**Kick-off: net-carrying interceptor drone**

Security teams at outdoor events and open sites need to stop small camera drones without firing anything at them. We will build a multi-rotor drone that carries a hanging net, flies it into the intruder and brings the catch back. Plan for 30 a year.

**Catching**
- Catch: one quadcopter of up to 1.3 kg.
- Net: at least 0.6 m wide and 1.4 m deep in flight.
- The net's suspension holds a 100 N pull. On command the whole net drops under that pull, within one second.
- The release stays shut without power and can be opened by hand.

**Flying**
- 12 minutes under way with a catch, within 1,100 W at 22.2 V. The teams' chargers are for six-cell lithium packs.
- If one rotor stops, the rest must still lift the machine and its catch.
- Prove each rotor mounting at 30 N upward.
- If the control link is lost, it returns and lands by itself.

**Size and mass**
- No more than 1.4 m across the turning rotors, and under 7.5 kg at take-off with the net.

**Camera**
- It carries the teams' camera: 50 x 36 x 64 mm, about 90 g, two M2.5 threads 32 mm apart underneath.
- The camera looks from 25 degrees above the horizon to straight down, and stays level through a 25-degree bank.

**Ground and weather**
- It may take off from a stand. With the net dropped it lands on a flat pad.
- It works outdoors and survives a light shower.
- One person changes a damaged rotor and its support in the field with hand tools.

**Maker**
- A small sheet-metal and machining shop that buys in what it cannot make. It has no laminating room, and this run gets no steel moulds.

**Design reasoning**

**What the catch does to the lift**

I budget 5.85 kg at take-off, but size the lift at 6.5 kg in case the built parts come out heavy. With a 1.3 kg catch that is 7.8 kg, or 77 N.

The stopped-rotor rule settles the rotor count. On a balanced layout the opposite rotor must throttle back too. Four rotors with 132 N in all would keep 66 N, which is too little. Six rotors of 22 N keep 88 N.

Each propeller is 381 mm across. At 6,180 rpm and a thrust coefficient of 0.08 it gives about 22 N. The motor needs about 0.4 N m there (333 W x 0.78 / 647 rad/s), which is its lasting rating; its peak is 0.55 N m. The motors sit 440 mm out on arms that rise 3 degrees. The span over the discs is 1,255 mm and neighbouring tips clear by about 56 mm.

**Where two kilograms of battery go**

The camera needs the space under the hub, so the packs lie on top. Two six-cell 8 Ah packs, which suit the teams' chargers, 950 g each, sit side by side under a 230 mm dome and clear it by about 3 mm at their corners. They hold 355 Wh, and twelve minutes at 1,100 W takes 220 Wh.

The dome is vacuum-formed ASA over a simple raised tool. It lets radio through to the satellite module, where an aluminium cover would not. The lower shell has six arm mouths and is printed in PA12 powder.

**Holding an arm at its root**

At 30 N an arm puts 30 x (440 - 82) = 10.7 N m into the hub. One plate would have to bend to carry that. Two 2 mm aluminium plates, 30 mm apart between their middles, carry it as 358 N in their own planes. Milled root blocks join them, each with two slit collars bored in line.

A printed nylon arm could carry itself, but at its neck it would have about a sixth of the stiffness of a 20 x 1 mm aluminium tube. So the tube is the spar and the PA12 arm is a 1.4 mm fairing. The spar sees 10.2 N m / 270 mm³ = 38 MPa at the outer collar. The fairing's root houses the speed controller, on an aluminium lid that is its heat sink.

A 12 x 1 mm stem, bushed and pinned into the spar, carries the motor. Two split clamps and a 2 mm plate hold the motor to it.

**A bar that lets go at both ends**

The net hangs from a 914 mm tube, 52 mm across. A 924 mm tube of 63 mm stays on the aircraft. Both are ASA, sawn and drilled, and the upper one is also slotted. Two links, 500 mm apart, join them and let the net swing 45 degrees each way.

A servo at each link could open one end and leave the net hanging from the other. One servo with a two-armed horn pulls both 4 mm stainless pins together. An 80-degree turn on a 12 mm radius draws them 15.4 mm, which leaves their tips 1.2 mm clear of the link slots. Springs of 6.5 N hold the pins shut without power. A stud on each pin, standing in a slot in the tube, opens it by hand.

The hard case is 100 N on an end cord, 408 mm out. One link then takes 132 N down and the other 32 N up. With friction of 0.4 at link and bore, and counting the upward load on its pin too although the link's seat takes it, the pins need 164 x 0.8 + 23 N from the springs, or 154 N. On 12 mm that is 1.8 N m. The servo stalls at 3.2 N m and is rated for 1.05 N m lasting, so this is a short overload.

The release is built and wired on an aluminium rail that slides into the upper tube. Slotted holes at the rail's ends let the plastic tube grow more than the rail does.

**Legs, saddles and the ground**

Four hollow PA12 legs carry the upper tube in two aluminium saddles, 156 mm apart. The feet end above the net's tube, so take-off is from a stand. With the net gone, the saddles clear the pad by about 6 mm. Much longer legs would give more room, but the net would catch on them at the ends of its swing.

**Keeping the camera level**

Two direct-drive gimbal motors of 0.04 N m turn a roll yoke and a tilt cradle, both bent from sheet. The camera slides about 3 mm each way in its slots to balance in tilt. Even 3 mm out, 90 g needs only 2.6 mN m. In roll, the 40 g tilt motor sits 34 mm off the axis and needs 13 mN m, less what the camera's offset gives back. The hanger hangs on eight silicone dampers. Posts in curved slots stop both axes just past their range, before the leads pull tight.

**Making thirty**

Flat and bent metal pieces are laser-cut, so a new hole pattern needs only a new file. Printed PA12 suits the legs, links and pin blocks, which combine curved seats, slots and screw bosses. Bores that matter are drilled or reamed afterwards. Each saddle is milled from 15 mm aluminium plate, first in outline and then from above, round the peg that locates the tube; its bolt holes are tapped M4. Motors, controllers, propellers, servo, camera electronics and fasteners are bought, like the prints and domes; nothing needs laminating or a steel mould.

**Current and leads**

Full throttle draws 90 A. Each pack has its own anti-spark plug, rated 45 A lasting, which is also its isolator. A distribution board between the plates feeds six fused motor outlets and three separately fused converters: flight electronics, gimbal and release. A fault outside the hull then leaves the flight controller running. There is no main fuse, so the packs' own protection must cut a short ahead of the board's fuses; its rating has to be confirmed.

Motor leads run inside the arms. The control and telemetry aerials hang in three of the legs. The release lead follows the fourth leg to a plug at the bar.

**Putting it together and changing an arm**

The arms, gimbal and release are built on the bench. Gimbal, root blocks, lower shell and legs go onto the bottom plate, and the arms slide into their blocks. The top plate comes down with tray, sockets and board already wired. Deck, bar, net, packs, dome and propellers follow.

To change an arm, take off the dome, packs and deck, then unplug the arm's signal lead, and its power lead through a window in the tray and top plate. Draw its cross bolt, slacken two clamp bolts and pull the arm out. Clinched nuts mean that all three bolts need a key from above only.

**Check against the brief**

The model that follows still lacks the longer yoke and tilt slot named below. They must be drawn before the design is released, and the yoke's length and the arming button's place settled before bottom plates are cut.

- **Catch and lift:** met by calculation. 132 N is 1.7 times the heavy estimate with a catch.
- **Stopped rotor:** lift met, 88 N against 77 N. Control, yaw above all, is to be tested.
- **Net size:** met hanging still, about 0.75 m at its waist and over 1.6 m deep at its sides. In flight it isn't shown: blown back over 31 degrees it covers under 1.4 m of height, so its angle at speed, and the foot line's weight, must be worked out.
- **100 N pull:** met by calculation in the saddles. With the pull at the middle of the net each saddle takes 50 N, and its 6 mm floor sees 50 x 172 / 4 / 84 = 26 MPa even with no help from the legs. At an end cord with the hull held still, one saddle takes 312 N, or 160 MPa on the same sum. Legs, cap and tube will share some of it, but PA12 breaks at about 48 MPa, so both saddles are milled from 6061-T6 aluminium, which yields at about 240 MPa and adds about 0.1 kg. This joint still goes on the bench first and may need a wider section. Links, pins, tubes, legs and caps are still to be calculated; one cap takes 212 N upward.
- **Drop within a second:** 0.24 s at the servo's rated speed; to be tested under load.
- **Shut without power, opened by hand:** met: 6.5 N presses each pin home, and its stud needs 11.5 N plus friction. The springs' fatigue margin, about 1.3, is an estimate to be tested.
- **Twelve minutes within 1,100 W:** to be tested. The packs hold enough energy if the power estimate is right.
- **30 N at a rotor mounting:** met. The highest figure in spar and stem is 53 MPa, at the stem's pin hole if it took the whole moment. Even tripled at the hole's edge, it stays under the 240 MPa yield.
- **Return on lost link:** the equipment is fitted; to be tested. With the net on, its tube would touch down before the feet, so the flight controller must be set to drop the net low over fenced ground, which the teams have yet to confirm, and then land on a flat pad, clear of the net and the take-off stand.
- **Span and mass:** span met, 1,255 mm against 1,400. Mass is 5.85 kg by budget against 7.5, to be weighed.
- **Camera:** fit met, screws 32 mm apart and 56 mm between cheeks; movement met with the hull level, 30 degrees up, 90 down and 30 each way in roll. Flown more than 5 degrees nose down it misses its 25 degrees up, so the tilt slot must grow. The view straight down is missed, because the bar fills its rear half. The front root blocks leave the damper plate little room to move forward, so the yoke must grow longer until the bar is out of the picture; how far has to be worked out from the camera's angle of view, and with it the shift in balance, the load on the front dampers and the reach to the arming button.
- **Landing:** clearance met on a flat pad only; the shock on the legs is to be tested. About 2 degrees off level, a tube end touches first; what that does to tube and saddles needs a sum before release.
- **Light shower:** to be tested. Spigots shield the arm mouths, but the hull is open underneath, so the board needs a coating, which isn't specified yet.
- **Field change:** met with hand tools; the time is untested.

design.py (build123d, millimetres) builds the pieces and their assembly, and ends with product, the parts list, where each made piece names the folder of its shop programs. Its other words: bodies: what moves as one, the first standing still; joins: how the copies of a body hold; joints: a tree, each at 0 in the pose drawn; after: joints that move first; holds_by: the pair that keeps a setting, or hand, or load; lifted: off the floor for this move; stops: copies that meet at the end of a range; loops: pins that close a linkage; followers: pushed along until they touch; springs: their two ends; cables: drawn only; order: each copy with the way it comes from, and how far; show: about six seconds of the product at work; comes_out: pulls right out; along: threaded on before the wire is fixed; carries: the load of its use; yearly: how many are made in a year; spec: the ratings, loads, sizes and flows of such a product; turn: leaves its place by turning; drives: what moves each axis; tools: tool points with their payload; balances: it walks, flies, swims or balances. Part 1 of 3:

FILE: design.py
"""Net-carrying six-rotor interceptor drone. The bar lies along x and the camera looks toward -y."""

import functools
import math
from bisect import bisect
from itertools import accumulate

from build123d import *


# Fasteners
CLEAR = {2.5: 2.9, 3: 3.4, 4: 4.5}  # clearance holes
INSERT_L = {3: 5, 4: 6}  # heat-set inserts, in holes of d + 1
CLINCH_D, CLINCH_H = 4.2, 1.5
PILOT_D = 2.3  # for 2.9 thread-forming screws
SLEEVE_BORE = 3.1
BOND = 0.2  # glue line in printed seats
GROMMET_RIM, TIE_W, TIE_T = 2, 2.5, 1
PLUG_GRIP = 0.04  # plugs in their sockets
PEG_D, PEG_HOLE = 4, 4.3  # locating pegs

# Hub: heights count from the plane midway between the centre plates
ROTORS = 6
DOME_R, DOME_Z, DOME_WALL, SEAM_Z, SEAM_GAP = 115, 3, 1.1, 17.5, 0.3
DOME_SCREW_AZIMUTHS, DOME_SCREW_RISE = (30, 150, 210, 330), 10
DOME_LUG_W, DOME_LUG_L, DOME_LUG_FOOT = 9, 8, -2  # each lug stands on a buttress that runs down the shell's wall
THUMB_D, THUMB_H, THUMB_L, WASHER_D, WASHER_T, WASHER_SQUEEZE = 12, 7.5, 8, 7, 1, 0.15  # DIN 464 M3; its rubber washer keeps it from shaking loose
DOME_LUG_R = DOME_R - DOME_WALL - 0.2
SHELL_WALL, SHELL_CURL, LIP_H, LIP_PLAY = 1.6, 22, 3, 0.4
SHELL_BOSS_R, SHELL_BOSS_AZIMUTHS, SHELL_BOSS_H = 96, (77, 103, 257, 283), 9
SPIGOT_L, SPIGOT_WALL, SPIGOT_PLAY = 5, 1.2, 0.3  # inside each arm's mouth, against rain
PLATE_R, PLATE_T, PLATE_GAP = 102, 2, 28
PLATE_IN, PLATE_OUT = PLATE_GAP / 2, PLATE_GAP / 2 + PLATE_T
HATCH_R, REACH_SIZE, REACH_FRONT = 56, (28, 24), 34  # with the packs out, fingers reach the arms' plugs through the tray and the top plate
CLAMP_MID, CLAMP_STEP, CLAMP_W, CLAMP_T, CLAMP_BOLTS = 82, 14, 34, 8, 27  # a root block has two slit collars on one web
ROOT_BORE, ROOT_MOUTH, ROOT_SLIT, ROOT_WEB, ROOT_CORNER, ROOT_EDGE, ROOT_TAP = 20.05, 22, 1, 3.5, 5.5, 1.5, 7.5

# Arms: x counts along the spar from the hub's axis. Clamp bolts take 0.5 N m. A cross bolt at the root and spring pins in the bush and under the motor
# set the rotor's axis and radius; with the cross bolt out and its two clamp bolts slack an arm draws out
DIHEDRAL = 3
SLOPE = math.tan(math.radians(DIHEDRAL))
MOTOR_X = 440
SPAR_D, SPAR_WALL, SPAR_FROM, SPAR_TO, SPAR_LEAD_IN = 20, 1, 62, 350, 0.5
CROSS_X, CROSS_D = (CLAMP_MID - CLAMP_STEP) / math.cos(math.radians(DIHEDRAL)), 3.1
KEY_X, KEY_PIN, KEY_PLAY, TIP_PIN, TIP_PIN_HOLE = 338, (3, 24), 0.4, (2, 16), 2.1  # ISO 8752
BUSH_L, BUSH_COLLAR, BUSH_COLLAR_D = 20, 2, 19.5
STEM_D, STEM_WALL, STEM_TO = 12, 1, 472
STEM_FROM = SPAR_TO - BUSH_L
ARM_WALL = 1.4
ARM_ROWS = [  # x, y0, y1, z0, z1, fullness: root sleeve, neck, swelling, tip
    (118, -21, 21, -25, 15, 3.6), (150, -21, 21, -26, 16, 3.6), (196, -21, 21, -26, 16, 3.6), (216, -20, 20, -19, 15, 3),
    (234, -19, 19, -16, 15, 2.7), (268, -22, 22, -20, 18, 2.4), (308, -25, 25, -24, 20, 2.3), (345, -22, 22, -18, 17, 2.3),
    (372, -17, 17, -13, 13, 2.3), (400, -11, 11, -9, 9, 2.3)]
ARM_TO = ARM_ROWS[-1][0]
ARM_RIBS, RIB_T, STRUT_RIB_W, COLLAR_L, COLLAR_WALL = (130, 234, KEY_X), 1.6, 9, 12, 1.1
PHASE_D, PHASE_Y, PHASE_PITCH = 2.3, 13.8, 2.4  # three 18 AWG silicone leads beside the spar
NOZZLE_AT, NOZZLE_WAY, NOZZLE_L, GROMMET_D, GROMMET_BORE = (391, 3, 14), (4, -1, 1.2), 24, 8, 5.6  # the leads' bullets pass one by one
ESC_SIZE, ESC_X, ESC_Z, BULLET_D, BULLET_PITCH, BULLET_Z = (55, 26, 11), 166, -23.5, 3.5, 7, 8.5
LID_SIZE, LID_T, LID_SCREWS, LID_BOSS = (74, 32), 1, 65, (7, 6)  # the speed controller comes out on its lid, which is also its heat sink
GAP_PAD = (45, 8, 3)  # leads its heat into the spar as well
TIP_STEP, TIP_W, TIP_T, TIP_H, TIP_BOLTS, TIP_SLIT, TIP_CORNER = 27, 26, 7, 9, 19, 0.4, 1.5
STEM_PLUG_D, STEM_PLUG_H, STEM_PLUG_L = 13, 2, 8
MOUNT_T, MOUNT_R = 2, 20
MOTOR_Z = TIP_H + MOUNT_T

# Rotor drive: outrunner with 4 x M3 on a 25 mm circle; propeller seat with a 4 mm pilot and 2 x M3 12 mm apart
MOTOR_D, MOTOR_H, MOTOR_BASE_D, MOTOR_BASE_H, STATOR_D, STATOR_H, MOTOR_PCD = 50, 27, 38, 4, 43, 8, 25
SEAT_D, PILOT_PIN, PROP_HOLES, PROP_HUB_H, PROP_CAP_T = 18, 4, 12, 5, 2
PROP_D, PROP_PITCH = 381, 127
BLADE = [(7, 12, 4), (16, 14, 3.8), (30, 22, 3.2), (52, 32, 2.8), (80, 34, 2.4), (120, 28, 1.9), (160, 20, 1.4), (182, 13, 1), (PROP_D / 2, 5, 0.7)]  # radius, chord, thickness

# Battery and electronics under the dome
PACK_SIZE, PACK_EDGE, PACK_X = (65, 140, 46), 5, 33
TRAY_W, TRAY_L, TRAY_T, PAD_T, PAD_ARMS = 152, 146, 2.4, 1, ((124, 18), (32, 80))
STRAP_W, STRAP_T, STRAP_Y, STRAP_BAR_D, STRAP_BAR_X, STRAP_LUG = 16, 1, 54, 4, 68.5, (10, 3.5)  # the straps close on top, in front of the deck and behind it
PACK_Z = PLATE_OUT + TRAY_T + PAD_T
POSTS, POST_H = [(a * 71, b * 22) for a in (1, -1) for b in (-1, 1)], 55  # leaves 8 mm over the packs
POST_STUD, POST_TAP = 6, 8
DECK_T, DECK_Z = 2, PLATE_OUT + TRAY_T + POST_H
DECK_TOP = DECK_Z + DECK_T
FC_SIZE, FC_AT, FC_PAD_T = (68, 44, 15), (0, -20), 3
RX_SIZE, RX_AT, RADIO_SIZE, RADIO_AT = (40, 24, 11), (34, 31), (40, 22, 10), (-34, 31)
GPS_D, GPS_H, GPS_AT, GPS_POST_H = 50, 12, (0, 14), 20
BOARD_FLATS, BOARD_R, BOARD_T, BOARD_HOLES, BOARD_GAP = 96, 52, 1.6, 45, 5  # 45 mm square M3 pattern
BOARD_PADS, BOARD_PADS_Y, BOARD_SLOT = (5, 13.7), 41, 3.6  # a plated slot a pole takes the leads of both pack sockets; plus lies to the right
INLET_YS, INLET_FLANGE, INLET_BODY, INLET_SCREWS = (79, 96), (41, 16, 3), (22, 11, 22), 32  # XT90E-M panel sockets, one for each pack
XT90_NOSE, XT90_GRIP, XT90_PINS, XT90_CUP = (18.5, 8, 11), (21, 10.5, 21), 11, (6, 8)
INLET_Z = PLATE_OUT + TRAY_T
BUTTON_AT, BUTTON_D = (0, -90), 8
RELEASE_WAY, RELEASE_HOLE, RELEASE_BORE = (-52, -31), 12, 8  # grommet for the release lead

# Legs and bar: with the net on it takes off from a trestle under its feet; once the net is dropped it lands on them
LEG_X, LEG_BOLTS_Y, LEG_WALL, LEG_HEAD = 78, (29, 47), 1.5, 9
LEG_ROWS = [  # down from the bottom plate, x0, x1, y0, y1, fullness
    (0, -16, 16, 19, 58, 2.6), (12, -16, 16, 25, 64, 2.6), (40, -15, 15, 46, 81, 2.5), (80, -14, 14, 69, 99, 2.4), (125, -12, 12, 84, 110, 2.4),
    (160, -10, 10, 88, 113, 2.6), (183, -11, 11, 88, 114, 2.6), (207, -11, 11, 88, 114, 2.4)]
FOOT_R = 11
EYE_Y, EYE_Z, EYE_W, EYE_BAR = 48, -56, 4, 2  # for a cable tie
WHIP_D, WHIP_L, WHIP_Y, WHIP_LEAN, WHIP_SUNK, COAX_HOLE = 4, 100, 36.5, 26, 1.2, 6  # the radios' aerials hang in three of the hollow legs, below the hub's plates
BAR_Z = -179
UPPER_D, UPPER_L, LOWER_D, LOWER_L, TUBE_WALL, TUBE_GAP = 63, 930, 52, 920, 1.5, 15
LOWER_Z = -(UPPER_D + LOWER_D) / 2 - TUBE_GAP  # from the upper tube's axis
CAP_T, CAP_L = 3, 10
SADDLE_T, SADDLE_RING, SADDLE_H, SADDLE_END, SADDLE_BOLTS, SADDLE_EAR, SADDLE_BAND = 14, 6, 16, 86, 83, 6, 3
SADDLE_TAP, SADDLE_DRILL = 8.5, 10.5  # M4
LINER_T, LINER_SQUEEZE, LINER_ARC = 3, 0.6, 150  # rubber under the saddle's cap
FOOT_SEAT = 108  # the saddle bolt's head in the leg
SOCKET_X, SOCKET_D, SOCKET_BODY, SOCKET_HOLE, PLUG_D, PLUG_L = -100, 8, 9, 12, 11, 30  # M8 snap-in plug, through a hole in the tube
SOCKET_Z, SOCKET_FLATS, SOCKET_H, SHELF_T, SHELF_WALL, SHELF_H = 18.5, 11, 10.5, 2, 1.6, 12  # its socket rides on the release, inside the tube

# Net release: with the plug, the right cap, the guides, the flags and the tube's screws out it slides from the upper tube on its rail, wired as one unit.
# Heights count from the tube's axis
LINK_X, PIN_Z, PIN_D, PIN_PLAY, SWING = 250, -22, 4, 0.3, 45
TONGUE_T, TONGUE_W, TONGUE_NECK, TONGUE_TIP, TONGUE_PLAY, TONGUE_EYE = 6, 12, 8, 1.8, 2.4, 5.5
TONGUE_Z = PIN_Z - (TONGUE_EYE - PIN_D) / 2  # the eye hangs on the pin
SEAT_R, SEAT_FLANK, FLARE, FLARE_FROM = 6.3, 30, 15, 3  # a vee centres the tongue's head on the pin; under the pin the slot flares, so a cocked link falls free
LINK_FOOT, LINK_FOOT_W, LINK_GAP, BAND_W, BAND_T, LINK_PIN, LINK_PIN_X = 36, 22, 3, 14, 1.5, (3, 10), 12
GUIDE_L, GUIDE_T, GUIDE_R, GUIDE_SCREW_X, GUIDE_SCREW_ANGLE, GUIDE_PEG_X, GUIDE_PEG_H = 42, 2, 14, 8, 55, 11, 4.5
LINK_FOOT_R = PIN_Z - LOWER_Z - GUIDE_R - LINK_GAP
SLOT_SIZE = (13, 28)
CHEEK_IN, CHEEK_OUT, BRIDGE, BLOCK_LEAD_IN, FUNNEL_D = (TONGUE_T + TONGUE_PLAY) / 2, 15, 11, 1.5, 4.5
SPRING_D, SPRING_WIRE, SPRING_FITTED, SPRING_FREE, SPRING_COILS = 7, 0.7, 40, 60, 26  # guided by the pin; 6.5 N shut, 11.5 N open with 4 mm left between the coils
CLIP_X, CLIP_T, CLIP_GROOVE = -17, 0.6, 3.2  # DIN 6799; x counts outward from the link
LUG_T = 5
LUG_X = CLIP_X - CLIP_T - SPRING_FITTED - LUG_T
PIN_TIP, PIN_POINT_D, PIN_POINT_L, PIN_HEAD_D, PIN_HEAD_L, PIN_FLAT, PIN_EYE = 10, 1.2, 3, 8, 16, 3, 12
FLAG_AT, FLAG_PLAY = 4, 0.8  # a stud on each pin stands at the outer end of its slot when the pin is home, and draws it by hand
BLOCK_SCREWS_X = (-39, 8)
RAIL_Z, RAIL_T, RAIL_W, RAIL_WIDE, RAIL_FLOAT = -0.4, 1.5, 14, 32, 3
BLOCK_R = UPPER_D / 2 - TUBE_WALL - 0.1
ANCHOR_XS, ANCHOR_T, ANCHOR_W, ANCHOR_SCREWS, ANCHOR_LEAN, ANCHOR_BEAM = (45, -26), 8, 52, 18, 50, (2.4, 9)  # the block that fixes the rail's middle to the tube
SERVO_CASE, SERVO_AXIS, SERVO_UP, SERVO_DOWN = (40.4, 20), 10.1, 10, 26.7  # standard servo, 25-tooth spline
SERVO_EARS, SERVO_EAR_T, SERVO_HOLES, SERVO_SPLINE, SERVO_HORN_Z = 54.5, 2.5, (49.5, 10), 5.9, 16.6
SERVO_MID = SERVO_CASE[0] / 2 - SERVO_AXIS
HORN_R, HORN_T, HORN_TURN = 12, 3, 80
PIVOT_D, PIVOT_PLAY, PIVOT_SLOT, PIVOT_L, ROD_T, ROD_W, ROD_EYE = 4.5, 0.1, 4.8, 2, 1.5, 6, 8.4
CRANK = Vector(HORN_R * math.sin(math.radians(HORN_TURN / 2)), HORN_R * math.cos(math.radians(HORN_TURN / 2)), 0)
PIN_TRAVEL = 2 * CRANK.X
ROD_END = Vector(LINK_X + LUG_X - PIN_EYE, 0, 0)
ROD_L = (ROD_END - CRANK).length
ROD_ANGLE = -math.degrees(math.asin(CRANK.Y / ROD_L))
SLOT_LEAN = 0.3  # the rod sways as the horn turns; its slot lies in line with the pin within that sway

NET_CELLS, NET_PITCH, NET_MESH = 12, 68, 98
NET_ROWS = 18
CORD_D, BORDER_D, FOOT_LINE_D, CORD_HOLE, TAIL_H, KNOT_CORE = 2.5, 4, 5, 4.5, 10, 2.1
NET_FIRST, NET_SAG, NET_BELLY = 74, (58, 102), 60
NET_DRIFT, NET_WAIST = (0.08, 0.00004), (0.065, 0.000034)

# Camera gimbal
GIMBAL_Z, TILT_Y, CAMERA_X = -68, -30, 5
CAMERA_SIZE, LENS_D, LENS_L, CAMERA_SCREWS = (50, 36, 64), 22, 12, 32
GM_D, GM_H, GM_BORE, GM_BASE_PCD, GM_FACE_PCD = 28, 18, 5, 19, 12  # gimbal motor with a hollow shaft and 4 x M2.5 at each end
SLEEVE_L, SLEEVE_OUT, SLEEVE_WALL = 23, 3.5, 0.5  # lines the way of the camera's and the motion sensor's leads through the tilt motor
CRADLE_T, CRADLE_IN, CRADLE_W, CRADLE_BEND = 1.5, 56, 26, 1.5
CRADLE_AXIS = CRADLE_T + CAMERA_SIZE[2] / 2
YOKE_T, YOKE_IN, YOKE_W, YOKE_BEND, YOKE_AXIS = 2, 85, 20, 2, 43
ROLL_Y = TILT_Y + YOKE_AXIS
HANGER_T, HANGER_BEND, STRUT_W, STRUT_TOP_X, STRUT_FOOT_X = 3, 4, 8, 46, 39
CROSSBAR_Z, CROSSBAR_SIZE, HANGER_WEB, TAB_L, TAB_HOLES = -38, (104, 10), 46, 32, (18, 27)
HANGER_Y = ROLL_Y + GM_H + HANGER_T
STOP_R, STOP_D, STOP_L, STOP_SLOT, STOP_OVER = 19, 8, 20, 8.6, 3  # posts in curved slots
ROLL_RANGE, TILT_RANGE = (-30, 30), (-90, 30)
IDLER = (3, 10, 4)  # F623 bearing: bore, outside, width
IDLER_SEAT = IDLER[1] + 0.04  # for retaining compound
DAMPERS, DAMPER_D, DAMPER_H, DAMPER_NECK = [(s * x, y) for s in (1, -1) for x, y in ((14, -38), (32, -24), (32, 16), (14, 30))], 10, 7, 5
DAMPER_PLATE_T, DAMPER_PLATE_Z = 1.5, DAMPER_H - PLATE_IN
HANGER_TOP = DAMPER_PLATE_Z - GIMBAL_Z
YOKE_TIE_X = -29
GIMBAL_BOARD, GIMBAL_BOARD_Y, GIMBAL_BOARD_HOLES = (28, 26, 8), 0, 36
VTX_SIZE, VTX_Y, AERIAL_L, AERIAL_LEAN = (30, 18, 8), -34, 52, 10
WAY_IN, WAY_D = (24, -4), 9  # gimbal leads through the bottom plate

BASE = (Align.CENTER, Align.CENTER, Align.MIN)
TOP = (Align.CENTER, Align.CENTER, Align.MAX)


def polar(r, angle, z=0):
    return (r * math.cos(math.radians(angle)), r * math.sin(math.radians(angle)), z)


def ring_of(r, count, start=0):
    return [polar(r, start + 360 * k / count) for k in range(count)]


# Sculpted skins


def section(x, y0, y1, z0, z1, n):
    """The outline across X at x. n: 2 is an ellipse, 4 nearly square."""
    y, z, edges = (y0 + y1) / 2, (z0 + z1) / 2, []
    for high in (z1 - z, z0 - z):
        turns = [k * math.pi / 400 for k in range(401)]
        rise = [abs(math.sin(t)) ** (2 / n) if 0 < k < 400 else 0 for k, t in enumerate(turns)]
        fine = [Vector(x, y + (y1 - y) * math.copysign(abs(math.cos(t)) ** (2 / n), math.cos(t)), z + high * r) for t, r in zip(turns, rise)]
        run = [0, *accumulate((b - a).length for a, b in zip(fine, fine[1:]))]
        spots = [(bisect(run, s := run[-1] * k / 12) - 1, s) for k in range(1, 12)]
        points = [fine[0], *(fine[i] + (fine[i + 1] - fine[i]) * ((s - run[i]) / (run[i + 1] - run[i])) for i, s in spots), fine[-1]]
        ways = [Vector(0, 0, way * high).normalized() * (run[-1] / 12) for way in (1, -1)]
        edges.append(Edge.make_spline(points, ways, parameters=list(range(13)), scale=False))
    return Wire(edges)


def even(rows, count):
    """Rows at even steps, on curves that pass through the given ones and never overshoot them."""
    steps = [math.hypot(b[0] - a[0], max(abs(v - u) for u, v in zip(a[1:5], b[1:5]))) for a, b in zip(rows, rows[1:])]
    rates = [[(v - u) / h for u, v in zip(a, b)] for a, b, h in zip(rows, rows[1:], steps)]
    slopes = [rates[0], *([2 * p * q / (p + q) if p * q > 0 else 0 for p, q in zip(a, b)] for a, b in zip(rates, rates[1:])), rates[-1]]
    out = []
    for i in range(count):
        s, k = i * sum(steps) / (count - 1), 0
        while k < len(steps) - 1 and s > steps[k]:
            s, k = s - steps[k], k + 1
        t, h = s / steps[k], steps[k]
        out.append([(1 + 2 * t) * (1 - t) ** 2 * a + t * (1 - t) ** 2 * h * p + t * t * (3 - 2 * t) * b + t * t * (t - 1) * h * q
                    for a, b, p, q in zip(rows[k], rows[k + 1], slopes[k], slopes[k + 1])])
    return out


def skin(rows, wall=0.0, dome=0.0, count=24, at=Plane.XY):
    """A smooth solid along X through the rows, its far end rounded over dome. With wall: the room inside, which runs past open ends."""
    if wall:
        near = [(rows[max(k - 1, 0)], rows[min(k + 1, len(rows) - 1)]) for k in range(len(rows))]
        rows = [(r[0], *(r[i] + wall * math.hypot(1, (b[i] - a[i]) / (b[0] - a[0])) * (1 if i % 2 else -1) for i in range(1, 5)), r[5]) for r, (a, b) in zip(rows, near)]
        rows = [(rows[0][0] - 1, *rows[0][1:]), *rows[1:-1], (rows[-1][0] + (-wall if dome else 1), *rows[-1][1:])]
    if dome:
        x, y0, y1, z0, z1, n = rows[-1]
        y, z, depth = (y0 + y1) / 2, (z0 + z1) / 2, dome - wall
        rows = rows[:-1] + [(x - depth * (1 - math.sqrt(1 - f * f)), y + (y0 - y) * f, y + (y1 - y) * f, z + (z0 - z) * f, z + (z1 - z) * f, n) for f in (1, 0.97, 0.9, 0.8, 0.65, 0.5, 0.35)]
    return Solid.make_loft([at * section(*r) for r in even(rows, count)])


# Places

HUB_Z = FOOT_LINE_D + NET_FIRST + NET_MESH * (NET_ROWS - 1) + LOWER_D / 2 - LOWER_Z - BAR_Z
HUB = Pos(0, 0, HUB_Z)
BAR = HUB * Pos(0, 0, BAR_Z)
FLIP = Rot(180, 0, 0)
TURNS = [Rot(0, 0, 360 * k / ROTORS) for k in range(ROTORS)]
SPARS = [turn * Pos(0, 0, -CLAMP_MID * SLOPE) * Rot(0, -DIHEDRAL, 0) for turn in TURNS]
ROOT_SOLID = [(a * CLAMP_STEP, -CLAMP_BOLTS / 2) for a in (-1, 1)]  # tapped from both plates
ROOT_THROUGH = [*[(a * CLAMP_STEP, CLAMP_BOLTS / 2) for a in (-1, 1)], (-CLAMP_STEP, 0)]  # across the slits, and the cross bolt
ROOT_SCREWS, ROOT_BOLTS = ([(turn * Pos(CLAMP_MID + x, y)).position for turn in TURNS for x, y in spots] for spots in (ROOT_SOLID, ROOT_THROUGH))
INLET_SPOTS = [(s * INLET_SCREWS / 2, y) for y in INLET_YS for s in (1, -1)]
LID_SPOTS = [(ESC_X + s * LID_SCREWS / 2, 0) for s in (-1, 1)]
WHIP = Pos(0, WHIP_Y, 0) * Rot(WHIP_LEAN, 0, 0)  # in a leg; z points up out of its head
COAX_HOLES = [(a * LEG_X, b * (WHIP_Y - 0.5)) for a, b in ((1, 1), (-1, 1), (1, -1))]
BOARD_SPOTS = ring_of(BOARD_HOLES / math.sqrt(2), 4, 45)
LEG_HOLES = [(a * LEG_X, b * y) for b in (1, -1) for a in (1, -1) for y in LEG_BOLTS_Y]
SHELL_HOLES = [polar(SHELL_BOSS_R, a) for a in SHELL_BOSS_AZIMUTHS]
DOME_SCREWS = [Pos(0, 0, DOME_Z) * Rot(0, 0, a) * Rot(0, 90 - DOME_SCREW_RISE, 0) for a in DOME_SCREW_AZIMUTHS]  # z points out from the dome's centre
TAB_SPOTS = [(s * STRUT_TOP_X, HANGER_Y - y) for s in (1, -1) for y in TAB_HOLES]
NOZZLE = Plane(NOZZLE_AT, z_dir=NOZZLE_WAY).location
GUIDE_SCREWS = [Pos(s * GUIDE_SCREW_X, 0, 0) * Rot(180 + s * GUIDE_SCREW_ANGLE, 0, 0) for s in (1, -1)]  # z points out from the tube's axis
ANCHOR_BOLTS = [Pos(x, 0, 0) * Rot(-ANCHOR_LEAN, 0, 0) for x in ANCHOR_XS]
ANCHOR_SPOTS = [(x, s * ANCHOR_SCREWS / 2) for x in ANCHOR_XS for s in (1, -1)]
RAIL_SPOTS = [(s * (LINK_X + x), 0) for s in (1, -1) for x in BLOCK_SCREWS_X]
CAP_SCREW = Pos(0, 0, -CAP_L / 2) * Rot(-90, 0, 0)  # at the back
UPPER_CAPS = [Pos(s * (UPPER_L / 2 - CAP_T), 0, 0) * Rot(0, 90 * s, 0) for s in (1, -1)]
SERVO_SPOTS = [(SERVO_MID + a * SERVO_HOLES[0] / 2, b * SERVO_HOLES[1] / 2) for a in (1, -1) for b in (1, -1)]
CORD_XS = [(k - NET_CELLS / 2) * NET_PITCH for k in range(NET_CELLS + 1)]
ENDS = [Rot(0, 0, 0), Rot(0, 0, 180)]  # the bar's right and left halves
TUBE_SCREWS = [*[end * Pos(LINK_X, 0, 0) * spot for end in ENDS for spot in GUIDE_SCREWS], *ANCHOR_BOLTS, *[cap * CAP_SCREW for cap in UPPER_CAPS]]
PEG_XS = [*[s * LINK_X + a * GUIDE_PEG_X for s in (1, -1) for a in (1, -1)], LEG_X]  # in the upper tube's underside; the left saddle's peg has a slot
LINK_PIN_XS = [s * LINK_X + a * LINK_PIN_X for s in (1, -1) for a in (1, -1)]


# Hub


def make_dome():
    with BuildPart() as dome:
        with Locations((0, 0, DOME_Z)):
            Sphere(DOME_R)
            Sphere(DOME_R - DOME_WALL, mode=Mode.SUBTRACT)
        split(bisect_by=Plane.XY.offset(SEAM_Z))
        with Locations(*[spot * Pos(0, 0, DOME_R) for spot in DOME_SCREWS]):
            Cylinder(CLEAR[3] / 2, 6, mode=Mode.SUBTRACT)
    return dome.part


def shell_bowl(wall):
    """The hub's outline below the seam, turned solid, set in by wall."""
    r, curl, low = DOME_R - wall, SHELL_CURL - wall, -PLATE_OUT
    foot = (DOME_R - SHELL_CURL + math.sqrt(curl**2 - (DOME_Z - low) ** 2), low)
    top = SEAM_Z - SEAM_GAP
    rim = (math.sqrt(r**2 - (top - DOME_Z) ** 2), top)
    with BuildPart(mode=Mode.PRIVATE) as bowl:
        with BuildSketch(Plane.XZ):
            with BuildLine():
                Polyline(rim, (0, top), (0, low), foot)
                RadiusArc(foot, (r, DOME_Z), -curl)
                RadiusArc((r, DOME_Z), rim, -r)
            make_face()
        revolve(axis=Axis.Z)
    return bowl.part


def make_lower_shell():
    x, y0, y1, z0, z1, n = ARM_ROWS[0]
    face, deep, lip_r = x - SEAM_GAP, 14, DOME_R - DOME_WALL - LIP_PLAY

    def mouth(start, inset, length):
        return Solid.extrude(Face(section(start, y0 + inset, y1 - inset, z0 + inset, z1 - inset, n)), (length, 0, 0))

    socket, spigot = mouth(face, 0, -deep), mouth(face, ARM_WALL + SPIGOT_PLAY, SPIGOT_L)
    hollow, passage = mouth(face - 2, SHELL_WALL, -deep - 4), mouth(face - 3, ARM_WALL + SPIGOT_PLAY + SPIGOT_WALL, SPIGOT_L + 4)
    outside, inside = shell_bowl(0), shell_bowl(SHELL_WALL)
    with BuildPart() as lip:  # inside the dome's rim, with four lugs for its screws
        with Locations((0, 0, DOME_Z)):
            Sphere(lip_r)
            Sphere(lip_r - SHELL_WALL, mode=Mode.SUBTRACT)
        with Locations((0, 0, SEAM_Z)):
            Box(3 * DOME_R, 3 * DOME_R, 2 * LIP_H, mode=Mode.INTERSECT)
    with BuildPart() as lug:
        with BuildSketch(Plane.XZ):
            inner, outer = (Vector(polar(r, DOME_SCREW_RISE)) + Vector(0, DOME_Z) for r in (DOME_LUG_R - DOME_LUG_L, DOME_R))
            Polygon(inner, (DOME_R - 3, DOME_LUG_FOOT), (DOME_R, DOME_LUG_FOOT), outer, align=None)
        extrude(amount=DOME_LUG_W / 2, both=True)
        with Locations(Location((0, 0, DOME_Z), (0, 0, 90))):
            Sphere(lip_r + 0.1, mode=Mode.INTERSECT)
        with Locations(Pos(0, 0, DOME_Z) * Rot(0, 90 - DOME_SCREW_RISE, 0) * Pos(0, 0, DOME_LUG_R)):
            Cylinder(DOME_LUG_W / 2 - 0.2, DOME_LUG_L + 0.2, align=TOP)
    with BuildPart() as bosses:
        with BuildSketch(Plane.XY.offset(-PLATE_IN)):
            for angle in SHELL_BOSS_AZIMUTHS:
                with Locations(polar(SHELL_BOSS_R + 12, angle)):
                    SlotCenterToCenter(24, 7, rotation=angle)
        extrude(amount=SHELL_BOSS_H)
        add(shell_bowl(SHELL_WALL / 2), mode=Mode.INTERSECT)
    with BuildPart() as shell:
        add(outside)
        add([spar * socket for spar in SPARS])
        add(inside, mode=Mode.SUBTRACT)
        add([spar * spigot for spar in SPARS])
        add([spar * hollow for spar in SPARS], mode=Mode.SUBTRACT)  # open under the bottom plate, as a drain and a vent
        add([spar * passage for spar in SPARS], mode=Mode.SUBTRACT)
        with Locations((0, 0, -PLATE_IN)):
            Cylinder(PLATE_R + 0.3, 20, align=TOP, mode=Mode.SUBTRACT)
        add([lip.part, bosses.part])
        add([Rot(0, 0, angle) * lug.part for angle in DOME_SCREW_AZIMUTHS])
        with Locations(*[Pos(x, y, -PLATE_IN) for x, y, _ in SHELL_HOLES]):
            Cylinder(PILOT_D / 2, SHELL_BOSS_H, align=BASE, mode=Mode.SUBTRACT)
        with Locations(*[spot * Pos(0, 0, DOME_R - DOME_WALL) for spot in DOME_SCREWS]):
            Cylinder(2, DOME_LUG_L + 1, align=TOP, mode=Mode.SUBTRACT)
    return shell.part


def make_bottom_plate():
    with BuildPart() as plate:
        with BuildSketch():
            Circle(PLATE_R)
            for spots, d in ((ROOT_BOLTS, CLINCH_D), (LEG_HOLES, CLEAR[4]), (ROOT_SCREWS + SHELL_HOLES, CLEAR[3]), (DAMPERS, DAMPER_NECK), (COAX_HOLES, COAX_HOLE),
                             ([BUTTON_AT], BUTTON_D + 0.2), ([RELEASE_WAY], RELEASE_HOLE)):
                with Locations(*spots):
                    Circle(d / 2, mode=Mode.SUBTRACT)
            with Locations(*[(s * STRUT_TOP_X, HANGER_Y - TAB_L / 2) for s in (1, -1)]):
                RectangleRounded(STRUT_W + 5, TAB_L + 5, 3, mode=Mode.SUBTRACT)  # the hanger's struts
            with Locations((0, WAY_IN[1])):
                RectangleRounded(2 * WAY_IN[0] + WAY_D + 4, 26, 8, mode=Mode.SUBTRACT)  # gimbal leads and cooling air
            with PolarLocations(CLAMP_MID, ROTORS):
                RectangleRounded(17, 26, 5, mode=Mode.SUBTRACT)
            with Locations((0, -64), (0, 54)):
                RectangleRounded(18, 24, 6, mode=Mode.SUBTRACT)
        extrude(amount=PLATE_T)
    return plate.part


def reach_windows():
    """Over the arms' plugs: one in each gap at the sides, and a wider one over the two in front."""
    with BuildSketch(mode=Mode.PRIVATE) as windows:
        with Locations(*[Location(polar(HATCH_R, a), a) for a in (30, 150, 210, 330)]):
            RectangleRounded(*REACH_SIZE, 5)
        with Locations((0, -HATCH_R)):
            RectangleRounded(REACH_FRONT, REACH_SIZE[0], 5)
    return windows.sketch


def make_top_plate():
    windows = reach_windows()
    with BuildPart() as plate:
        with BuildSketch():
            Circle(PLATE_R)
            Circle(HATCH_R, mode=Mode.SUBTRACT)
            add(windows, mode=Mode.SUBTRACT)
            with Locations((0, INLET_YS[0] - INLET_BODY[1] / 2 - 1)):
                RectangleRounded(INLET_BODY[0] + 2, 40, 2, align=(Align.CENTER, Align.MIN), mode=Mode.SUBTRACT)  # the packs' sockets
            with Locations(*ROOT_SCREWS, *ROOT_BOLTS, *INLET_SPOTS):
                Circle(CLEAR[3] / 2, mode=Mode.SUBTRACT)
            with Locations(*POSTS):
                Circle(CLINCH_D / 2, mode=Mode.SUBTRACT)
            with Locations(*[Location(polar(87, a), a) for a in (30, 150, 210, 270, 330)]):
                RectangleRounded(18, 34, 7, mode=Mode.SUBTRACT)  # leads to the deck, and a key to the legs' bolts and the button's nut
            with PolarLocations(CLAMP_MID, ROTORS):
                RectangleRounded(17, 20, 5, mode=Mode.SUBTRACT)
        extrude(amount=PLATE_T)
    return plate.part


def make_root_block():
    """Screwed to the bottom plate first; the arm's spar then slides into its two collars, which are bored in line at the dihedral."""
    reach = CLAMP_STEP + CLAMP_T / 2
    with BuildPart() as block:
        with BuildSketch() as plan:
            Rectangle(2 * reach, CLAMP_W)
            with Locations((0, ROOT_WEB - CLAMP_W / 2)):
                RectangleRounded(2 * CLAMP_STEP - CLAMP_T, 2 * CLAMP_W, ROOT_CORNER, align=(Align.CENTER, Align.MIN), mode=Mode.SUBTRACT)
            fillet([v for v in plan.vertices() if abs(abs(v.Y) - CLAMP_W / 2) < 0.01], ROOT_EDGE)
            with Locations(*ROOT_THROUGH):
                Circle(CLEAR[3] / 2, mode=Mode.SUBTRACT)
            with Locations(*ROOT_SOLID):
                Circle(2.5 / 2, mode=Mode.SUBTRACT)
        extrude(amount=PLATE_IN, both=True)
        with Locations(*[(x, y, s * (PLATE_IN - ROOT_TAP / 2)) for x, y in ROOT_SOLID for s in (1, -1)]):
            Cylinder(1.5, ROOT_TAP, mode=Mode.SUBTRACT)
        with Locations(Rot(0, 90 - DIHEDRAL, 0)):
            Cylinder(ROOT_BORE / 2, 3 * reach, mode=Mode.SUBTRACT)
            with Locations((0, 0, reach / math.cos(math.radians(DIHEDRAL)))):
                Cone(ROOT_MOUTH / 2 - 2, ROOT_MOUTH / 2 + 2, 4, mode=Mode.SUBTRACT)
        Box(3 * reach, CLAMP_W, ROOT_SLIT, align=(Align.CENTER, Align.MIN, Align.CENTER), mode=Mode.SUBTRACT)
    return block.part


# Arms


def tube(d, wall, start, end):
    with BuildPart() as length:
        with BuildSketch(Plane.YZ.offset(start)):
            Circle(d / 2)
            Circle(d / 2 - wall, mode=Mode.SUBTRACT)
        extrude(amount=end - start)
    return length.part


def make_spar():
    plain = tube(SPAR_D, SPAR_WALL, SPAR_FROM, SPAR_TO)
    with BuildPart() as spar:
        add(plain)
        chamfer(spar.edges().filter_by(GeomType.CIRCLE).group_by(Axis.X)[0].sort_by(SortBy.RADIUS)[-1], SPAR_LEAD_IN)
        with Locations(Location((CROSS_X, 0, 0), (0, DIHEDRAL, 0))):
            Cylinder(CROSS_D / 2, 2 * SPAR_D, mode=Mode.SUBTRACT)
        with Locations((KEY_X, 0, 0)):
            Cylinder(KEY_PIN[0] / 2, 2 * SPAR_D, mode=Mode.SUBTRACT)
    return spar.part


def make_stem():
    plain = tube(STEM_D, STEM_WALL, STEM_FROM, STEM_TO)
    with BuildPart() as stem:
        add(plain)
        for x, (d, _) in ((KEY_X, KEY_PIN), (MOTOR_X - TIP_STEP, TIP_PIN)):
            with Locations((x, 0, 0)):
                Cylinder(d / 2, 2 * STEM_D, mode=Mode.SUBTRACT)
    return stem.part


def make_stem_plug():
    with BuildPart() as plug:
        Cylinder(STEM_PLUG_D / 2, STEM_PLUG_H, align=BASE)
        fillet(plug.edges().group_by(Axis.Z)[-1], STEM_PLUG_H / 2)
        Cylinder((STEM_D + PLUG_GRIP) / 2 - STEM_WALL, STEM_PLUG_L, align=TOP)
        chamfer(plug.edges().group_by(Axis.Z)[0], 0.5)
        Cylinder(STEM_D / 2 - 2 * STEM_WALL, STEM_PLUG_L, align=TOP, mode=Mode.SUBTRACT)
    return plug.part


def make_tip_clamp():
    """Half of a split tube clamp, standing on its back; the stem runs along x."""
    with BuildPart() as half:
        with BuildSketch():
            RectangleRounded(TIP_T, TIP_W, TIP_CORNER)
            Circle(TIP_PIN_HOLE / 2, mode=Mode.SUBTRACT)
            with GridLocations(0, TIP_BOLTS, 1, 2):
                Circle(CLEAR[3] / 2, mode=Mode.SUBTRACT)
        extrude(amount=TIP_H - TIP_SLIT / 2)
        with Locations(Location((0, 0, TIP_H), (0, 90, 0))):
            Cylinder(STEM_D / 2, 2 * TIP_T, mode=Mode.SUBTRACT)
    return half.part


BUSH_D, BUSH_BORE = SPAR_D - 2 * SPAR_WALL - 0.2, STEM_D + 0.2  # glue lines


def make_stem_bush():
    with BuildPart() as bush:
        Cylinder(BUSH_D / 2, BUSH_L, align=BASE)
        chamfer(bush.edges().group_by(Axis.Z)[-1], 0.5)
        Cylinder(BUSH_COLLAR_D / 2, BUSH_COLLAR, align=TOP)
        Cylinder(BUSH_BORE / 2, 3 * BUSH_L, mode=Mode.SUBTRACT)
        with Locations(Location((0, 0, SPAR_TO - KEY_X), (0, 90, 0))):
            Cylinder(KEY_PIN[0] / 2, 2 * BUSH_D, mode=Mode.SUBTRACT)
    return bush.part


def make_arm():
    keyway = [size + KEY_PLAY * n for size, n in zip(KEY_PIN, (1, 2))]
    with BuildPart() as ribs:
        with Locations(*[(x, 0, 0) for x in ARM_RIBS[1:]]):
            Box(RIB_T, STRUT_RIB_W, 80)  # narrow, so that the leads slide past
        with Locations((ARM_RIBS[0], 0, -3)):
            Box(RIB_T, 80, 40, align=BASE)  # open below, for the speed controller's leads
        with Locations(*[(x, 0, 0) for x in ARM_RIBS]):
            Box(COLLAR_L, keyway[0] + 2 * COLLAR_WALL, keyway[1] + 5)
        with Locations((ARM_TO - 1.5, 0, 0)):
            Box(3, 40, 40)
        with Locations((ESC_X, 0, ESC_Z + ARM_WALL)):
            Box(LID_SIZE[0] + 3, 50, 10, align=TOP)  # seat of the lid
        add(skin(ARM_ROWS, ARM_WALL / 2), mode=Mode.INTERSECT)
    with BuildPart() as arm:
        add(skin(ARM_ROWS))
        add(skin(ARM_ROWS, ARM_WALL), mode=Mode.SUBTRACT)
        add(ribs.part)
        with Locations(*[Location((x, 0, 0), (0, 90, 0)) for x in ARM_RIBS]):
            Cylinder(SPAR_D / 2 + BOND + COLLAR_WALL, COLLAR_L)
            Cylinder(SPAR_D / 2 + BOND, COLLAR_L + 2, mode=Mode.SUBTRACT)
        with Locations((KEY_X + KEY_PIN[0] / 2, 0, 0)):  # the bush's pin runs to the end of this keyway
            Box(KEY_X, *keyway, align=(Align.MAX, Align.CENTER, Align.CENTER), mode=Mode.SUBTRACT)
        with Locations(NOZZLE):
            Cylinder(GROMMET_D / 2 + 1.1, NOZZLE_L, align=TOP)
            Cylinder(GROMMET_D / 2, NOZZLE_L + 3, align=TOP, mode=Mode.SUBTRACT)
            Cylinder(GROMMET_D / 2 + 0.8, 6, align=BASE, mode=Mode.SUBTRACT)
        with Locations(Location((ARM_TO, 0, 0), (0, 90, 0))):
            Cylinder(STEM_D / 2 + BOND, 12, mode=Mode.SUBTRACT)
        with Locations((ESC_X, 0, ESC_Z)):
            Box(LID_SIZE[0] + 0.6, 50, 10, align=TOP, mode=Mode.SUBTRACT)
            Box(ESC_SIZE[0] + 2, ESC_SIZE[1] + 1, 2 * ARM_WALL + 2, mode=Mode.SUBTRACT)
        with Locations(*[(x, y, ESC_Z) for x, y in LID_SPOTS]):
            Cylinder(LID_BOSS[0] / 2, LID_BOSS[1], align=BASE)
            Cylinder(PILOT_D / 2, LID_BOSS[1], align=BASE, mode=Mode.SUBTRACT)
    return arm.part


def make_controller_lid():
    with BuildPart() as lid:
        with BuildSketch():
            RectangleRounded(*LID_SIZE, 5)
            with GridLocations(LID_SCREWS, 0, 2, 1):
                Circle(CLEAR[3] / 2, mode=Mode.SUBTRACT)
        extrude(amount=LID_T)
    return lid.part


def make_gap_pad():
    with BuildPart() as pad:
        Box(*GAP_PAD, align=BASE)
    return pad.part


def make_motor_plate():
    with BuildPart() as plate:
        with BuildSketch() as outline:
            RectangleRounded(2 * TIP_STEP + TIP_T + 1, TIP_W + 1, 3)
            Circle(MOUNT_R)
            fillet([v for v in outline.vertices() if abs(v.X) < MOUNT_R and abs(v.Y) > 1], 8)
            Circle(5, mode=Mode.SUBTRACT)
            with Locations(*ring_of(MOTOR_PCD / 2, 4, 45), *GridLocations(2 * TIP_STEP, TIP_BOLTS, 2, 2).locations):
                Circle(CLEAR[3] / 2, mode=Mode.SUBTRACT)
            with GridLocations(36, 0, 2, 1):
                SlotOverall(14, 7, rotation=90, mode=Mode.SUBTRACT)
        extrude(amount=MOUNT_T)
    return plate.part


def make_propeller_cap():
    with BuildPart() as cap:
        with BuildSketch():
            SlotOverall(PROP_HOLES + 8, 12)
            with GridLocations(PROP_HOLES, 0, 2, 1):
                Circle(CLEAR[3] / 2, mode=Mode.SUBTRACT)
        extrude(amount=PROP_CAP_T)
    return cap.part


def make_motor_base():
    with BuildPart() as base:
        Cone(MOTOR_BASE_D / 2 - 2, MOTOR_BASE_D / 2 + 2, MOTOR_BASE_H, align=BASE)
        with PolarLocations(MOTOR_BASE_D / 2 + 1, 4):
            Cylinder(6.5, 3 * MOTOR_BASE_H, mode=Mode.SUBTRACT)  # open between the four arms
        Cylinder(8.5, MOTOR_H - 5, align=BASE)  # bearing tube
        with PolarLocations(MOTOR_PCD / 2, 4, 45):
            Cylinder(1.5, 3 * MOTOR_BASE_H, mode=Mode.SUBTRACT)
        Cylinder(PILOT_PIN / 2 + 0.05, 3 * MOTOR_H, mode=Mode.SUBTRACT)
        with Locations((0, 0, 0), (0, 0, MOTOR_H - 9)):
            Cylinder(5.5, 4, align=BASE, mode=Mode.SUBTRACT)
    return base.part


def make_motor_windings():
    with BuildPart() as stator:
        with Locations((0, 0, MOTOR_H / 2)):
            Cylinder(STATOR_D / 2, STATOR_H)
            Cylinder(STATOR_D / 2 - 1.5, STATOR_H + 7)  # the coils stand out above and below
            Cylinder(8.5, MOTOR_H, mode=Mode.SUBTRACT)
            with PolarLocations(STATOR_D / 2 - 4, 12):
                Box(12, 1.6, MOTOR_H, mode=Mode.SUBTRACT)
    return stator.part


def make_motor_bell():
    low, top = MOTOR_BASE_H + 1, MOTOR_H - 1
    with BuildPart() as bell:
        with BuildSketch(Plane.XZ):  # magnet ring between two rims, under a spoked top
            r, inner = MOTOR_D / 2, STATOR_D / 2 + 0.3
            Polygon((inner, low), (r - 1.5, low), (r, low + 2), (r, low + 5), (r - 0.6, low + 5), (r - 0.6, top - 7), (r, top - 7), (r, top - 3), (r - 2.5, top),
                    (SEAT_D / 2, top), (SEAT_D / 2, MOTOR_H), (0, MOTOR_H), (0, MOTOR_H - 4.5), (SEAT_D / 2, MOTOR_H - 4.5), (SEAT_D / 2, top - 2), (inner, top - 2), align=None)
        revolve(axis=Axis.Z)
        with Locations((0, 0, top)):
            with PolarLocations(15.5, 6, 30):
                Cylinder(5, 6, mode=Mode.SUBTRACT)
        Cylinder(PILOT_PIN / 2, MOTOR_H + PROP_HUB_H - 1, align=BASE)
        with Locations((0, 0, MOTOR_H)):
            with GridLocations(PROP_HOLES, 0, 2, 1):
                Cylinder(1.5, 4, align=TOP, mode=Mode.SUBTRACT)
    return bell.part


def bearing_ring(inside, outside, width, flange=0):
    with BuildPart() as ring:
        Cylinder(outside / 2, width, align=BASE)
        if flange:
            with Locations((0, 0, width)):
                Cylinder(flange / 2, 1, align=TOP)
        Cylinder(inside / 2, 3 * width, mode=Mode.SUBTRACT)
    return ring.part


def propeller(hand):
    """hand 1 lifts when it turns anticlockwise seen from above, -1 clockwise."""
    foils = []
    for r, chord, thick in BLADE:
        angle = math.degrees(math.atan(PROP_PITCH / (2 * math.pi * r))) * min(1, ((r - BLADE[0][0]) / 36))
        top = [Vector(0, hand * chord * u, thick * v) for u, v in ((0.42, 0), (0.34, 0.42), (0.1, 0.62), (-0.25, 0.45), (-0.58, 0))]
        under = [Vector(0, hand * chord * u, thick * v) for u, v in ((-0.58, 0), (-0.25, -0.25), (0.1, -0.36), (0.34, -0.3), (0.42, 0))]
        foil = Wire([Edge.make_spline(side, parameters=list(range(5))) for side in (top, under)])
        foils.append(Pos(r, 0, PROP_HUB_H / 2 - 0.2 + 2 * min(1, (r - BLADE[0][0]) / 40)) * Rot(hand * angle, 0, 0) * foil)
    blade = Solid.make_loft(foils)
    with BuildPart() as prop:
        Cylinder(SEAT_D / 2 + 1.5, PROP_HUB_H, align=BASE)
        with PolarLocations(0, 2):
            add(blade)
        Cylinder(PILOT_PIN / 2 + 0.02, 20, mode=Mode.SUBTRACT)
        with GridLocations(PROP_HOLES, 0, 2, 1):
            Cylinder(1.6, 20, mode=Mode.SUBTRACT)
    return prop.part


def make_clockwise_propeller():
    return propeller(-1)


def make_anticlockwise_propeller():
    return propeller(1)


def make_speed_controller():
    """It lies on its flat heat spreader; the motor's leads plug into its far end."""
    with BuildPart() as esc:
        Box(*ESC_SIZE, align=BASE)
        fillet(esc.edges().filter_by(Axis.X), 1.5)
        with Locations(*[Location((ESC_SIZE[0] / 2, k * BULLET_PITCH, BULLET_Z), (0, 90, 0)) for k in (-1, 0, 1)]):
            Cylinder(BULLET_D / 2, 1, align=TOP, mode=Mode.SUBTRACT)
    return esc.part


def make_lead_grommet():
    with BuildPart() as grommet:
        Cylinder(GROMMET_D / 2 + 0.15, 6, align=TOP)
        Cylinder(GROMMET_D / 2 + 0.6, 1.2, align=BASE)
        Cylinder(GROMMET_BORE / 2, 20, mode=Mode.SUBTRACT)
    return grommet.part


# Battery and electronics


STRAP_BAR_Z = TRAY_T + STRAP_T + STRAP_BAR_D / 2  # from the tray's underside


def make_battery_tray():
    windows, shelf = reach_windows(), INLET_YS[-1] + INLET_FLANGE[1] / 2
    with BuildPart() as tray:
        with BuildSketch() as floor:
            RectangleRounded(TRAY_W, TRAY_L, 7)
            RectangleRounded(INLET_FLANGE[0] + 2, shelf, 4, align=(Align.CENTER, Align.MIN))  # shelf for the packs' sockets
            fillet([v for v in floor.vertices() if abs(v.Y - TRAY_L / 2) < 0.01 and abs(v.X) < INLET_FLANGE[0]], 4)
            add(windows, mode=Mode.SUBTRACT)
            with Locations(*[(0, y) for y in INLET_YS]):
                Rectangle(INLET_BODY[0] + 0.8, INLET_BODY[1] + 0.8, mode=Mode.SUBTRACT)
            with Locations(*ROOT_SCREWS, *ROOT_BOLTS, *BOARD_SPOTS):
                Circle(3.3, mode=Mode.SUBTRACT)  # bolt heads
            with Locations(*POSTS, *INLET_SPOTS):
                Circle(CLEAR[3] / 2, mode=Mode.SUBTRACT)
            with GridLocations(2 * STRAP_BAR_X, 2 * STRAP_Y, 2, 2):
                Rectangle(2 * STRAP_BAR_D, STRAP_W + 1, mode=Mode.SUBTRACT)  # room to thread the straps
        extrude(amount=TRAY_T)
        with Locations(*BOARD_SPOTS):  # the board hangs on these
            Cylinder(4.2, BOARD_GAP, align=TOP)
            Cylinder(CLEAR[3] / 2, BOARD_GAP, align=TOP, mode=Mode.SUBTRACT)
        with Locations((0, 0, TRAY_T)):
            with GridLocations(2 * PACK_X + 14, TRAY_L - 2, 2, 2):
                Box(30, 2, PAD_T + 1.5, align=BASE)  # lips at both ends of the packs
            with GridLocations(TRAY_W - 1.6, 0, 2, 1):
                Box(1.6, 2 * STRAP_Y + STRAP_W, 6, align=BASE)  # ribs along the sides
        with GridLocations(2 * STRAP_BAR_X, 2 * STRAP_Y, 2, 2):  # each strap lies on the floor and turns up round two bars
            with Locations(Location((0, 0, STRAP_BAR_Z), (90, 0, 0))):
                Cylinder(STRAP_BAR_D / 2, STRAP_W + 2)
        with Locations(*[(a * (TRAY_W - STRAP_LUG[0]) / 2, b * STRAP_Y) for a in (1, -1) for b in (1, -1)]):
            with GridLocations(0, STRAP_W + 1 + STRAP_LUG[1], 1, 2):
                Box(*STRAP_LUG, TRAY_T + 6, align=BASE)
    return tray.part


def make_battery_pad():
    with BuildPart() as pad:
        with BuildSketch() as cross:
            for size in PAD_ARMS:
                Rectangle(*size)
            fillet(cross.vertices(), 4)
        extrude(amount=PAD_T)
    return pad.part


def cased(size, edge=2, ports=()):
    """A unit in its case, standing on z = 0, with sockets (x, y, width along x, depth along y) let into its sides."""
    with BuildPart() as case:
        Box(*size, align=BASE)
        fillet(case.edges().filter_by(Axis.Z), edge)
        chamfer(case.edges().group_by(Axis.Z)[-1], edge / 3)
        for x, y, w, d in ports:
            with Locations((x, y, size[2] / 2)):
                Box(w, d, 4, mode=Mode.SUBTRACT)
    return case.part

def make_battery_pack():
    with BuildPart() as pack:
        Box(*PACK_SIZE, align=BASE)
        fillet(pack.edges(), PACK_EDGE)
    return pack.part


def make_battery_strap():
    """Drawn tight round the tray's two bars and the packs' upper edges, without its overlap"""
    low = Vector(STRAP_BAR_X, PLATE_OUT + STRAP_BAR_Z)
    high = Vector(PACK_X + PACK_SIZE[0] / 2 - PACK_EDGE, PACK_Z + PACK_SIZE[2] - PACK_EDGE)
    lean = math.atan2(low.X - high.X, high.Y - low.Y) - math.asin((PACK_EDGE - STRAP_BAR_D / 2) / (high - low).length)

    def loop(out):
        small, large = STRAP_BAR_D / 2 + out, PACK_EDGE + out
        half = [low + Vector(math.tan(math.pi / 4 + lean / 2), -1) * small, high + Vector(math.tan(math.pi / 4 - lean / 2), 1) * large]
        with BuildSketch(mode=Mode.PRIVATE) as outline:
            Polygon(*half, *[(-p.X, p.Y) for p in half[::-1]], align=None)
            fillet(outline.vertices().group_by(Axis.Y)[0], small)
            fillet(outline.vertices().group_by(Axis.Y)[-1], large)
        return Plane.XZ * outline.sketch

    outside, inside = loop(STRAP_T), loop(0)
    with BuildPart() as strap:
        extrude(outside, amount=STRAP_W / 2, both=True)
        extrude(inside, amount=STRAP_W, both=True, mode=Mode.SUBTRACT)
    return strap.part


def make_deck():
    half = [(42, -44), (76, -28), (76, 28), (56, 44)]
    with BuildPart() as deck:
        with BuildSketch() as outline:
            Polygon(*half, *[(-x, y) for x, y in half[::-1]], align=None)
            fillet(outline.vertices(), 4)
            with Locations(*POSTS, GPS_AT):
                Circle(CLEAR[3] / 2, mode=Mode.SUBTRACT)
            with Locations((-53, -4), (53, -4)):
                RectangleRounded(20, 36, 6, mode=Mode.SUBTRACT)
        extrude(amount=DECK_T)
    return deck.part


def make_controller_pad():
    with BuildPart() as pad:
        with BuildSketch():
            RectangleRounded(FC_SIZE[0] - 6, FC_SIZE[1] - 6, 4)
            RectangleRounded(FC_SIZE[0] - 30, FC_SIZE[1] - 26, 4, mode=Mode.SUBTRACT)
        extrude(amount=FC_PAD_T)
    return pad.part


def make_flight_controller():
    return cased(FC_SIZE, 4, [(s * FC_SIZE[0] / 2, 0, 4, 34) for s in (1, -1)] + [(0, FC_SIZE[1] / 2, 56, 4)])


def make_receiver():
    return cased(RX_SIZE, 2, [(0, -RX_SIZE[1] / 2, 24, 4)])


def make_telemetry_radio():
    return cased(RADIO_SIZE, 2, [(0, -RADIO_SIZE[1] / 2, 24, 4)])


def make_satellite_module():
    with BuildPart() as puck:
        Cylinder(GPS_D / 2, GPS_H, align=BASE)
        fillet(puck.edges().group_by(Axis.Z)[-1], 6)
        Cylinder(1.5, 5, align=TOP)
    return puck.part


def make_distribution_board():
    with BuildPart() as board:
        with BuildSketch():
            RegularPolygon(BOARD_FLATS / 2, 6, major_radius=False)
            RegularPolygon(BOARD_R, 6, major_radius=False, rotation=30, mode=Mode.INTERSECT)
            with Locations(*BOARD_SPOTS):
                Circle(1.6, mode=Mode.SUBTRACT)
            with Locations(*[(s * sum(BOARD_PADS) / 2, BOARD_PADS_Y) for s in (1, -1)]):
                SlotCenterToCenter(BOARD_PADS[1] - BOARD_PADS[0], BOARD_SLOT, mode=Mode.SUBTRACT)
        extrude(amount=BOARD_T)
    return board.part


def xt90_body(size, grow=0):
    """An XT90 housing, keyed by two cut corners at its minus end."""
    with BuildPart(mode=Mode.PRIVATE) as body:
        Box(size[0] + grow, size[1] + grow, size[2], align=BASE)
        chamfer(body.edges().filter_by(Axis.Z).group_by(Axis.X)[0], 2.5)
    return body.part


def make_pack_socket():
    """Its flange lies on z = 0 and its mouth looks up."""
    mouth, top = xt90_body(XT90_NOSE), INLET_FLANGE[2]
    with BuildPart() as socket:
        with BuildSketch():
            RectangleRounded(*INLET_FLANGE[:2], 3)
            with GridLocations(INLET_SCREWS, 0, 2, 1):
                Circle(1.6, mode=Mode.SUBTRACT)
        extrude(amount=top)
        with Locations((0, 0, top)):
            Box(*INLET_BODY, align=TOP)
        with Locations((0, 0, top - INLET_BODY[2])):
            with GridLocations(XT90_PINS, 0, 2, 1):
                Cylinder(XT90_CUP[0] / 2, XT90_CUP[1], align=TOP)  # solder cups, sleeved
        add(Pos(0, 0, top - XT90_NOSE[2]) * mouth, mode=Mode.SUBTRACT)
    return socket.part


def make_pack_plug():
    grip, nose = xt90_body(XT90_GRIP), xt90_body((*XT90_NOSE[:2], XT90_NOSE[2] - 0.5), PLUG_GRIP)
    with BuildPart() as plug:
        add([grip, Pos(0, 0, 0.5 - XT90_NOSE[2]) * nose])
        with Locations(*[(0, s * XT90_GRIP[1] / 2, z) for s in (1, -1) for z in (3, 6, 9)]):
            Box(XT90_GRIP[0] - 8, 1, 1.5, mode=Mode.SUBTRACT)  # ribbed for the fingers
    return plug.part


def make_aerial():
    with BuildPart() as whip:
        Cylinder(WHIP_D / 2, WHIP_L, align=TOP)
        fillet(whip.edges().group_by(Axis.Z)[0], WHIP_D / 3)
    return whip.part


def make_arming_button():
    with BuildPart() as button:
        Cylinder(BUTTON_D / 2, 10, align=BASE)
        Cylinder(BUTTON_D / 2 + 1.5, 1.5, align=TOP)
        Cylinder(BUTTON_D / 2 - 1, 3, align=TOP)
    return button.part


# Legs and bar


def make_leg():
    down = Plane((0, 0, 0), x_dir=(0, 0, -1), z_dir=(0, 1, 0))
    bolt_z = BAR_Z + PLATE_OUT - SADDLE_H / 2
    outside = skin(LEG_ROWS, dome=FOOT_R, count=40, at=down)
    with BuildPart() as room:  # hollow between the head and the foot
        add(skin(LEG_ROWS, LEG_WALL, dome=FOOT_R, count=40, at=down))
        with Locations((0, 60, -LEG_HEAD)):
            Box(60, 160, -bolt_z - LEG_HEAD - 12, align=TOP, mode=Mode.INTERSECT)
    with BuildPart() as leg:
        add(outside)
        add(room.part, mode=Mode.SUBTRACT)
        with Locations((0, SADDLE_END + 4, bolt_z)):
            Box(SADDLE_T, 8, SADDLE_H)  # pad for the saddle
        with BuildSketch(Plane.YZ):
            with Locations((EYE_Y, EYE_Z)):
                RectangleRounded(10.5, 7, 1, align=(Align.MIN, Align.CENTER))
            with Locations((EYE_Y + EYE_BAR, EYE_Z)):
                Rectangle(TIE_T + 1, TIE_W + 1, align=(Align.MIN, Align.CENTER), mode=Mode.SUBTRACT)
        extrude(amount=EYE_W / 2, both=True)
        with Locations(*[(0, y, 0) for y in LEG_BOLTS_Y]):
            Cylinder(2.5, LEG_HEAD + 1, align=TOP, mode=Mode.SUBTRACT)
        with Locations(WHIP):
            Cylinder(WHIP_D / 2 + BOND, 2 * LEG_HEAD + 8, mode=Mode.SUBTRACT)  # seat of an aerial
        with Locations(Location((0, FOOT_SEAT, bolt_z), (-90, 0, 0))):
            Cylinder(CLEAR[4] / 2, 60, mode=Mode.SUBTRACT)
            Cylinder(4, 20, align=BASE, mode=Mode.SUBTRACT)
        with Locations(Location((0, SADDLE_END, bolt_z + 17), (-90, 0, 0))):
            Cylinder(2.5, 12, mode=Mode.SUBTRACT)  # drain
    return leg.part


def make_saddle():
    with BuildPart() as saddle:
        with BuildSketch(Plane.YZ) as side:
            Circle(UPPER_D / 2 + SADDLE_RING)
            Rectangle(2 * SADDLE_END, 2 * SADDLE_H)
            split(bisect_by=Plane.XZ, keep=Keep.TOP)
            fillet([v for v in side.vertices() if abs(v.Y + SADDLE_H) < 0.01 and abs(v.X) < UPPER_D], 10)
            Circle(UPPER_D / 2, mode=Mode.SUBTRACT)
            with Locations(*[(s * 64, -SADDLE_H / 2) for s in (1, -1)]):
                SlotOverall(18, 6, mode=Mode.SUBTRACT)
        extrude(amount=SADDLE_T / 2, both=True)
        with Locations((0, 0, TUBE_WALL - 0.1 - UPPER_D / 2)):  # this peg centres the tube and turns its slots down
            Cylinder(PEG_D / 2, 2 * TUBE_WALL, align=TOP)
        with GridLocations(0, SADDLE_BOLTS, 1, 2):
            Cylinder(2, SADDLE_TAP, align=TOP, mode=Mode.SUBTRACT)
            Cylinder(3.3 / 2, SADDLE_DRILL, align=TOP, mode=Mode.SUBTRACT)
        with Locations(*[Location((0, s * SADDLE_END, -SADDLE_H / 2), (-90 * s, 0, 0)) for s in (1, -1)]):
            Cylinder(2, SADDLE_TAP, align=TOP, mode=Mode.SUBTRACT)
            Cylinder(3.3 / 2, SADDLE_DRILL, align=TOP, mode=Mode.SUBTRACT)
    return saddle.part


def make_saddle_cap():
    bore = UPPER_D / 2 + LINER_T - LINER_SQUEEZE
    with BuildPart() as cap:
        with BuildSketch(Plane.YZ):
            Circle(bore + SADDLE_BAND)
            Rectangle(SADDLE_BOLTS + 12, 2 * SADDLE_EAR)
            Circle(bore, mode=Mode.SUBTRACT)
        extrude(amount=SADDLE_T / 2, both=True)
        split(bisect_by=Plane.XY)
        with GridLocations(0, SADDLE_BOLTS, 1, 2):
            Cylinder(CLEAR[4] / 2, 20, mode=Mode.SUBTRACT)
    return cap.part


def make_saddle_liner():
    with BuildPart() as liner:
        with BuildSketch(Plane.YZ):
            Circle(UPPER_D / 2 + LINER_T)
            Circle(UPPER_D / 2, mode=Mode.SUBTRACT)
        extrude(amount=SADDLE_T / 2 - 1, both=True)
        split(bisect_by=Plane.XY.offset(UPPER_D / 2 * math.cos(math.radians(LINER_ARC / 2))))
    return liner.part


def upper_slots():
    """In the upper tube's underside, for the links, the pins' flags and the left saddle's peg: x, length, width, corner radius."""
    flag_x, flag_w = LINK_X + LUG_X - FLAG_AT - PIN_TRAVEL / 2, SPACER_D + 2 * FLAG_PLAY
    return [*[(s * LINK_X, *SLOT_SIZE, 3) for s in (1, -1)], *[(s * flag_x, PIN_TRAVEL + flag_w, flag_w, 3) for s in (1, -1)], (-LEG_X, PEG_HOLE + 3, PEG_HOLE, 2)]
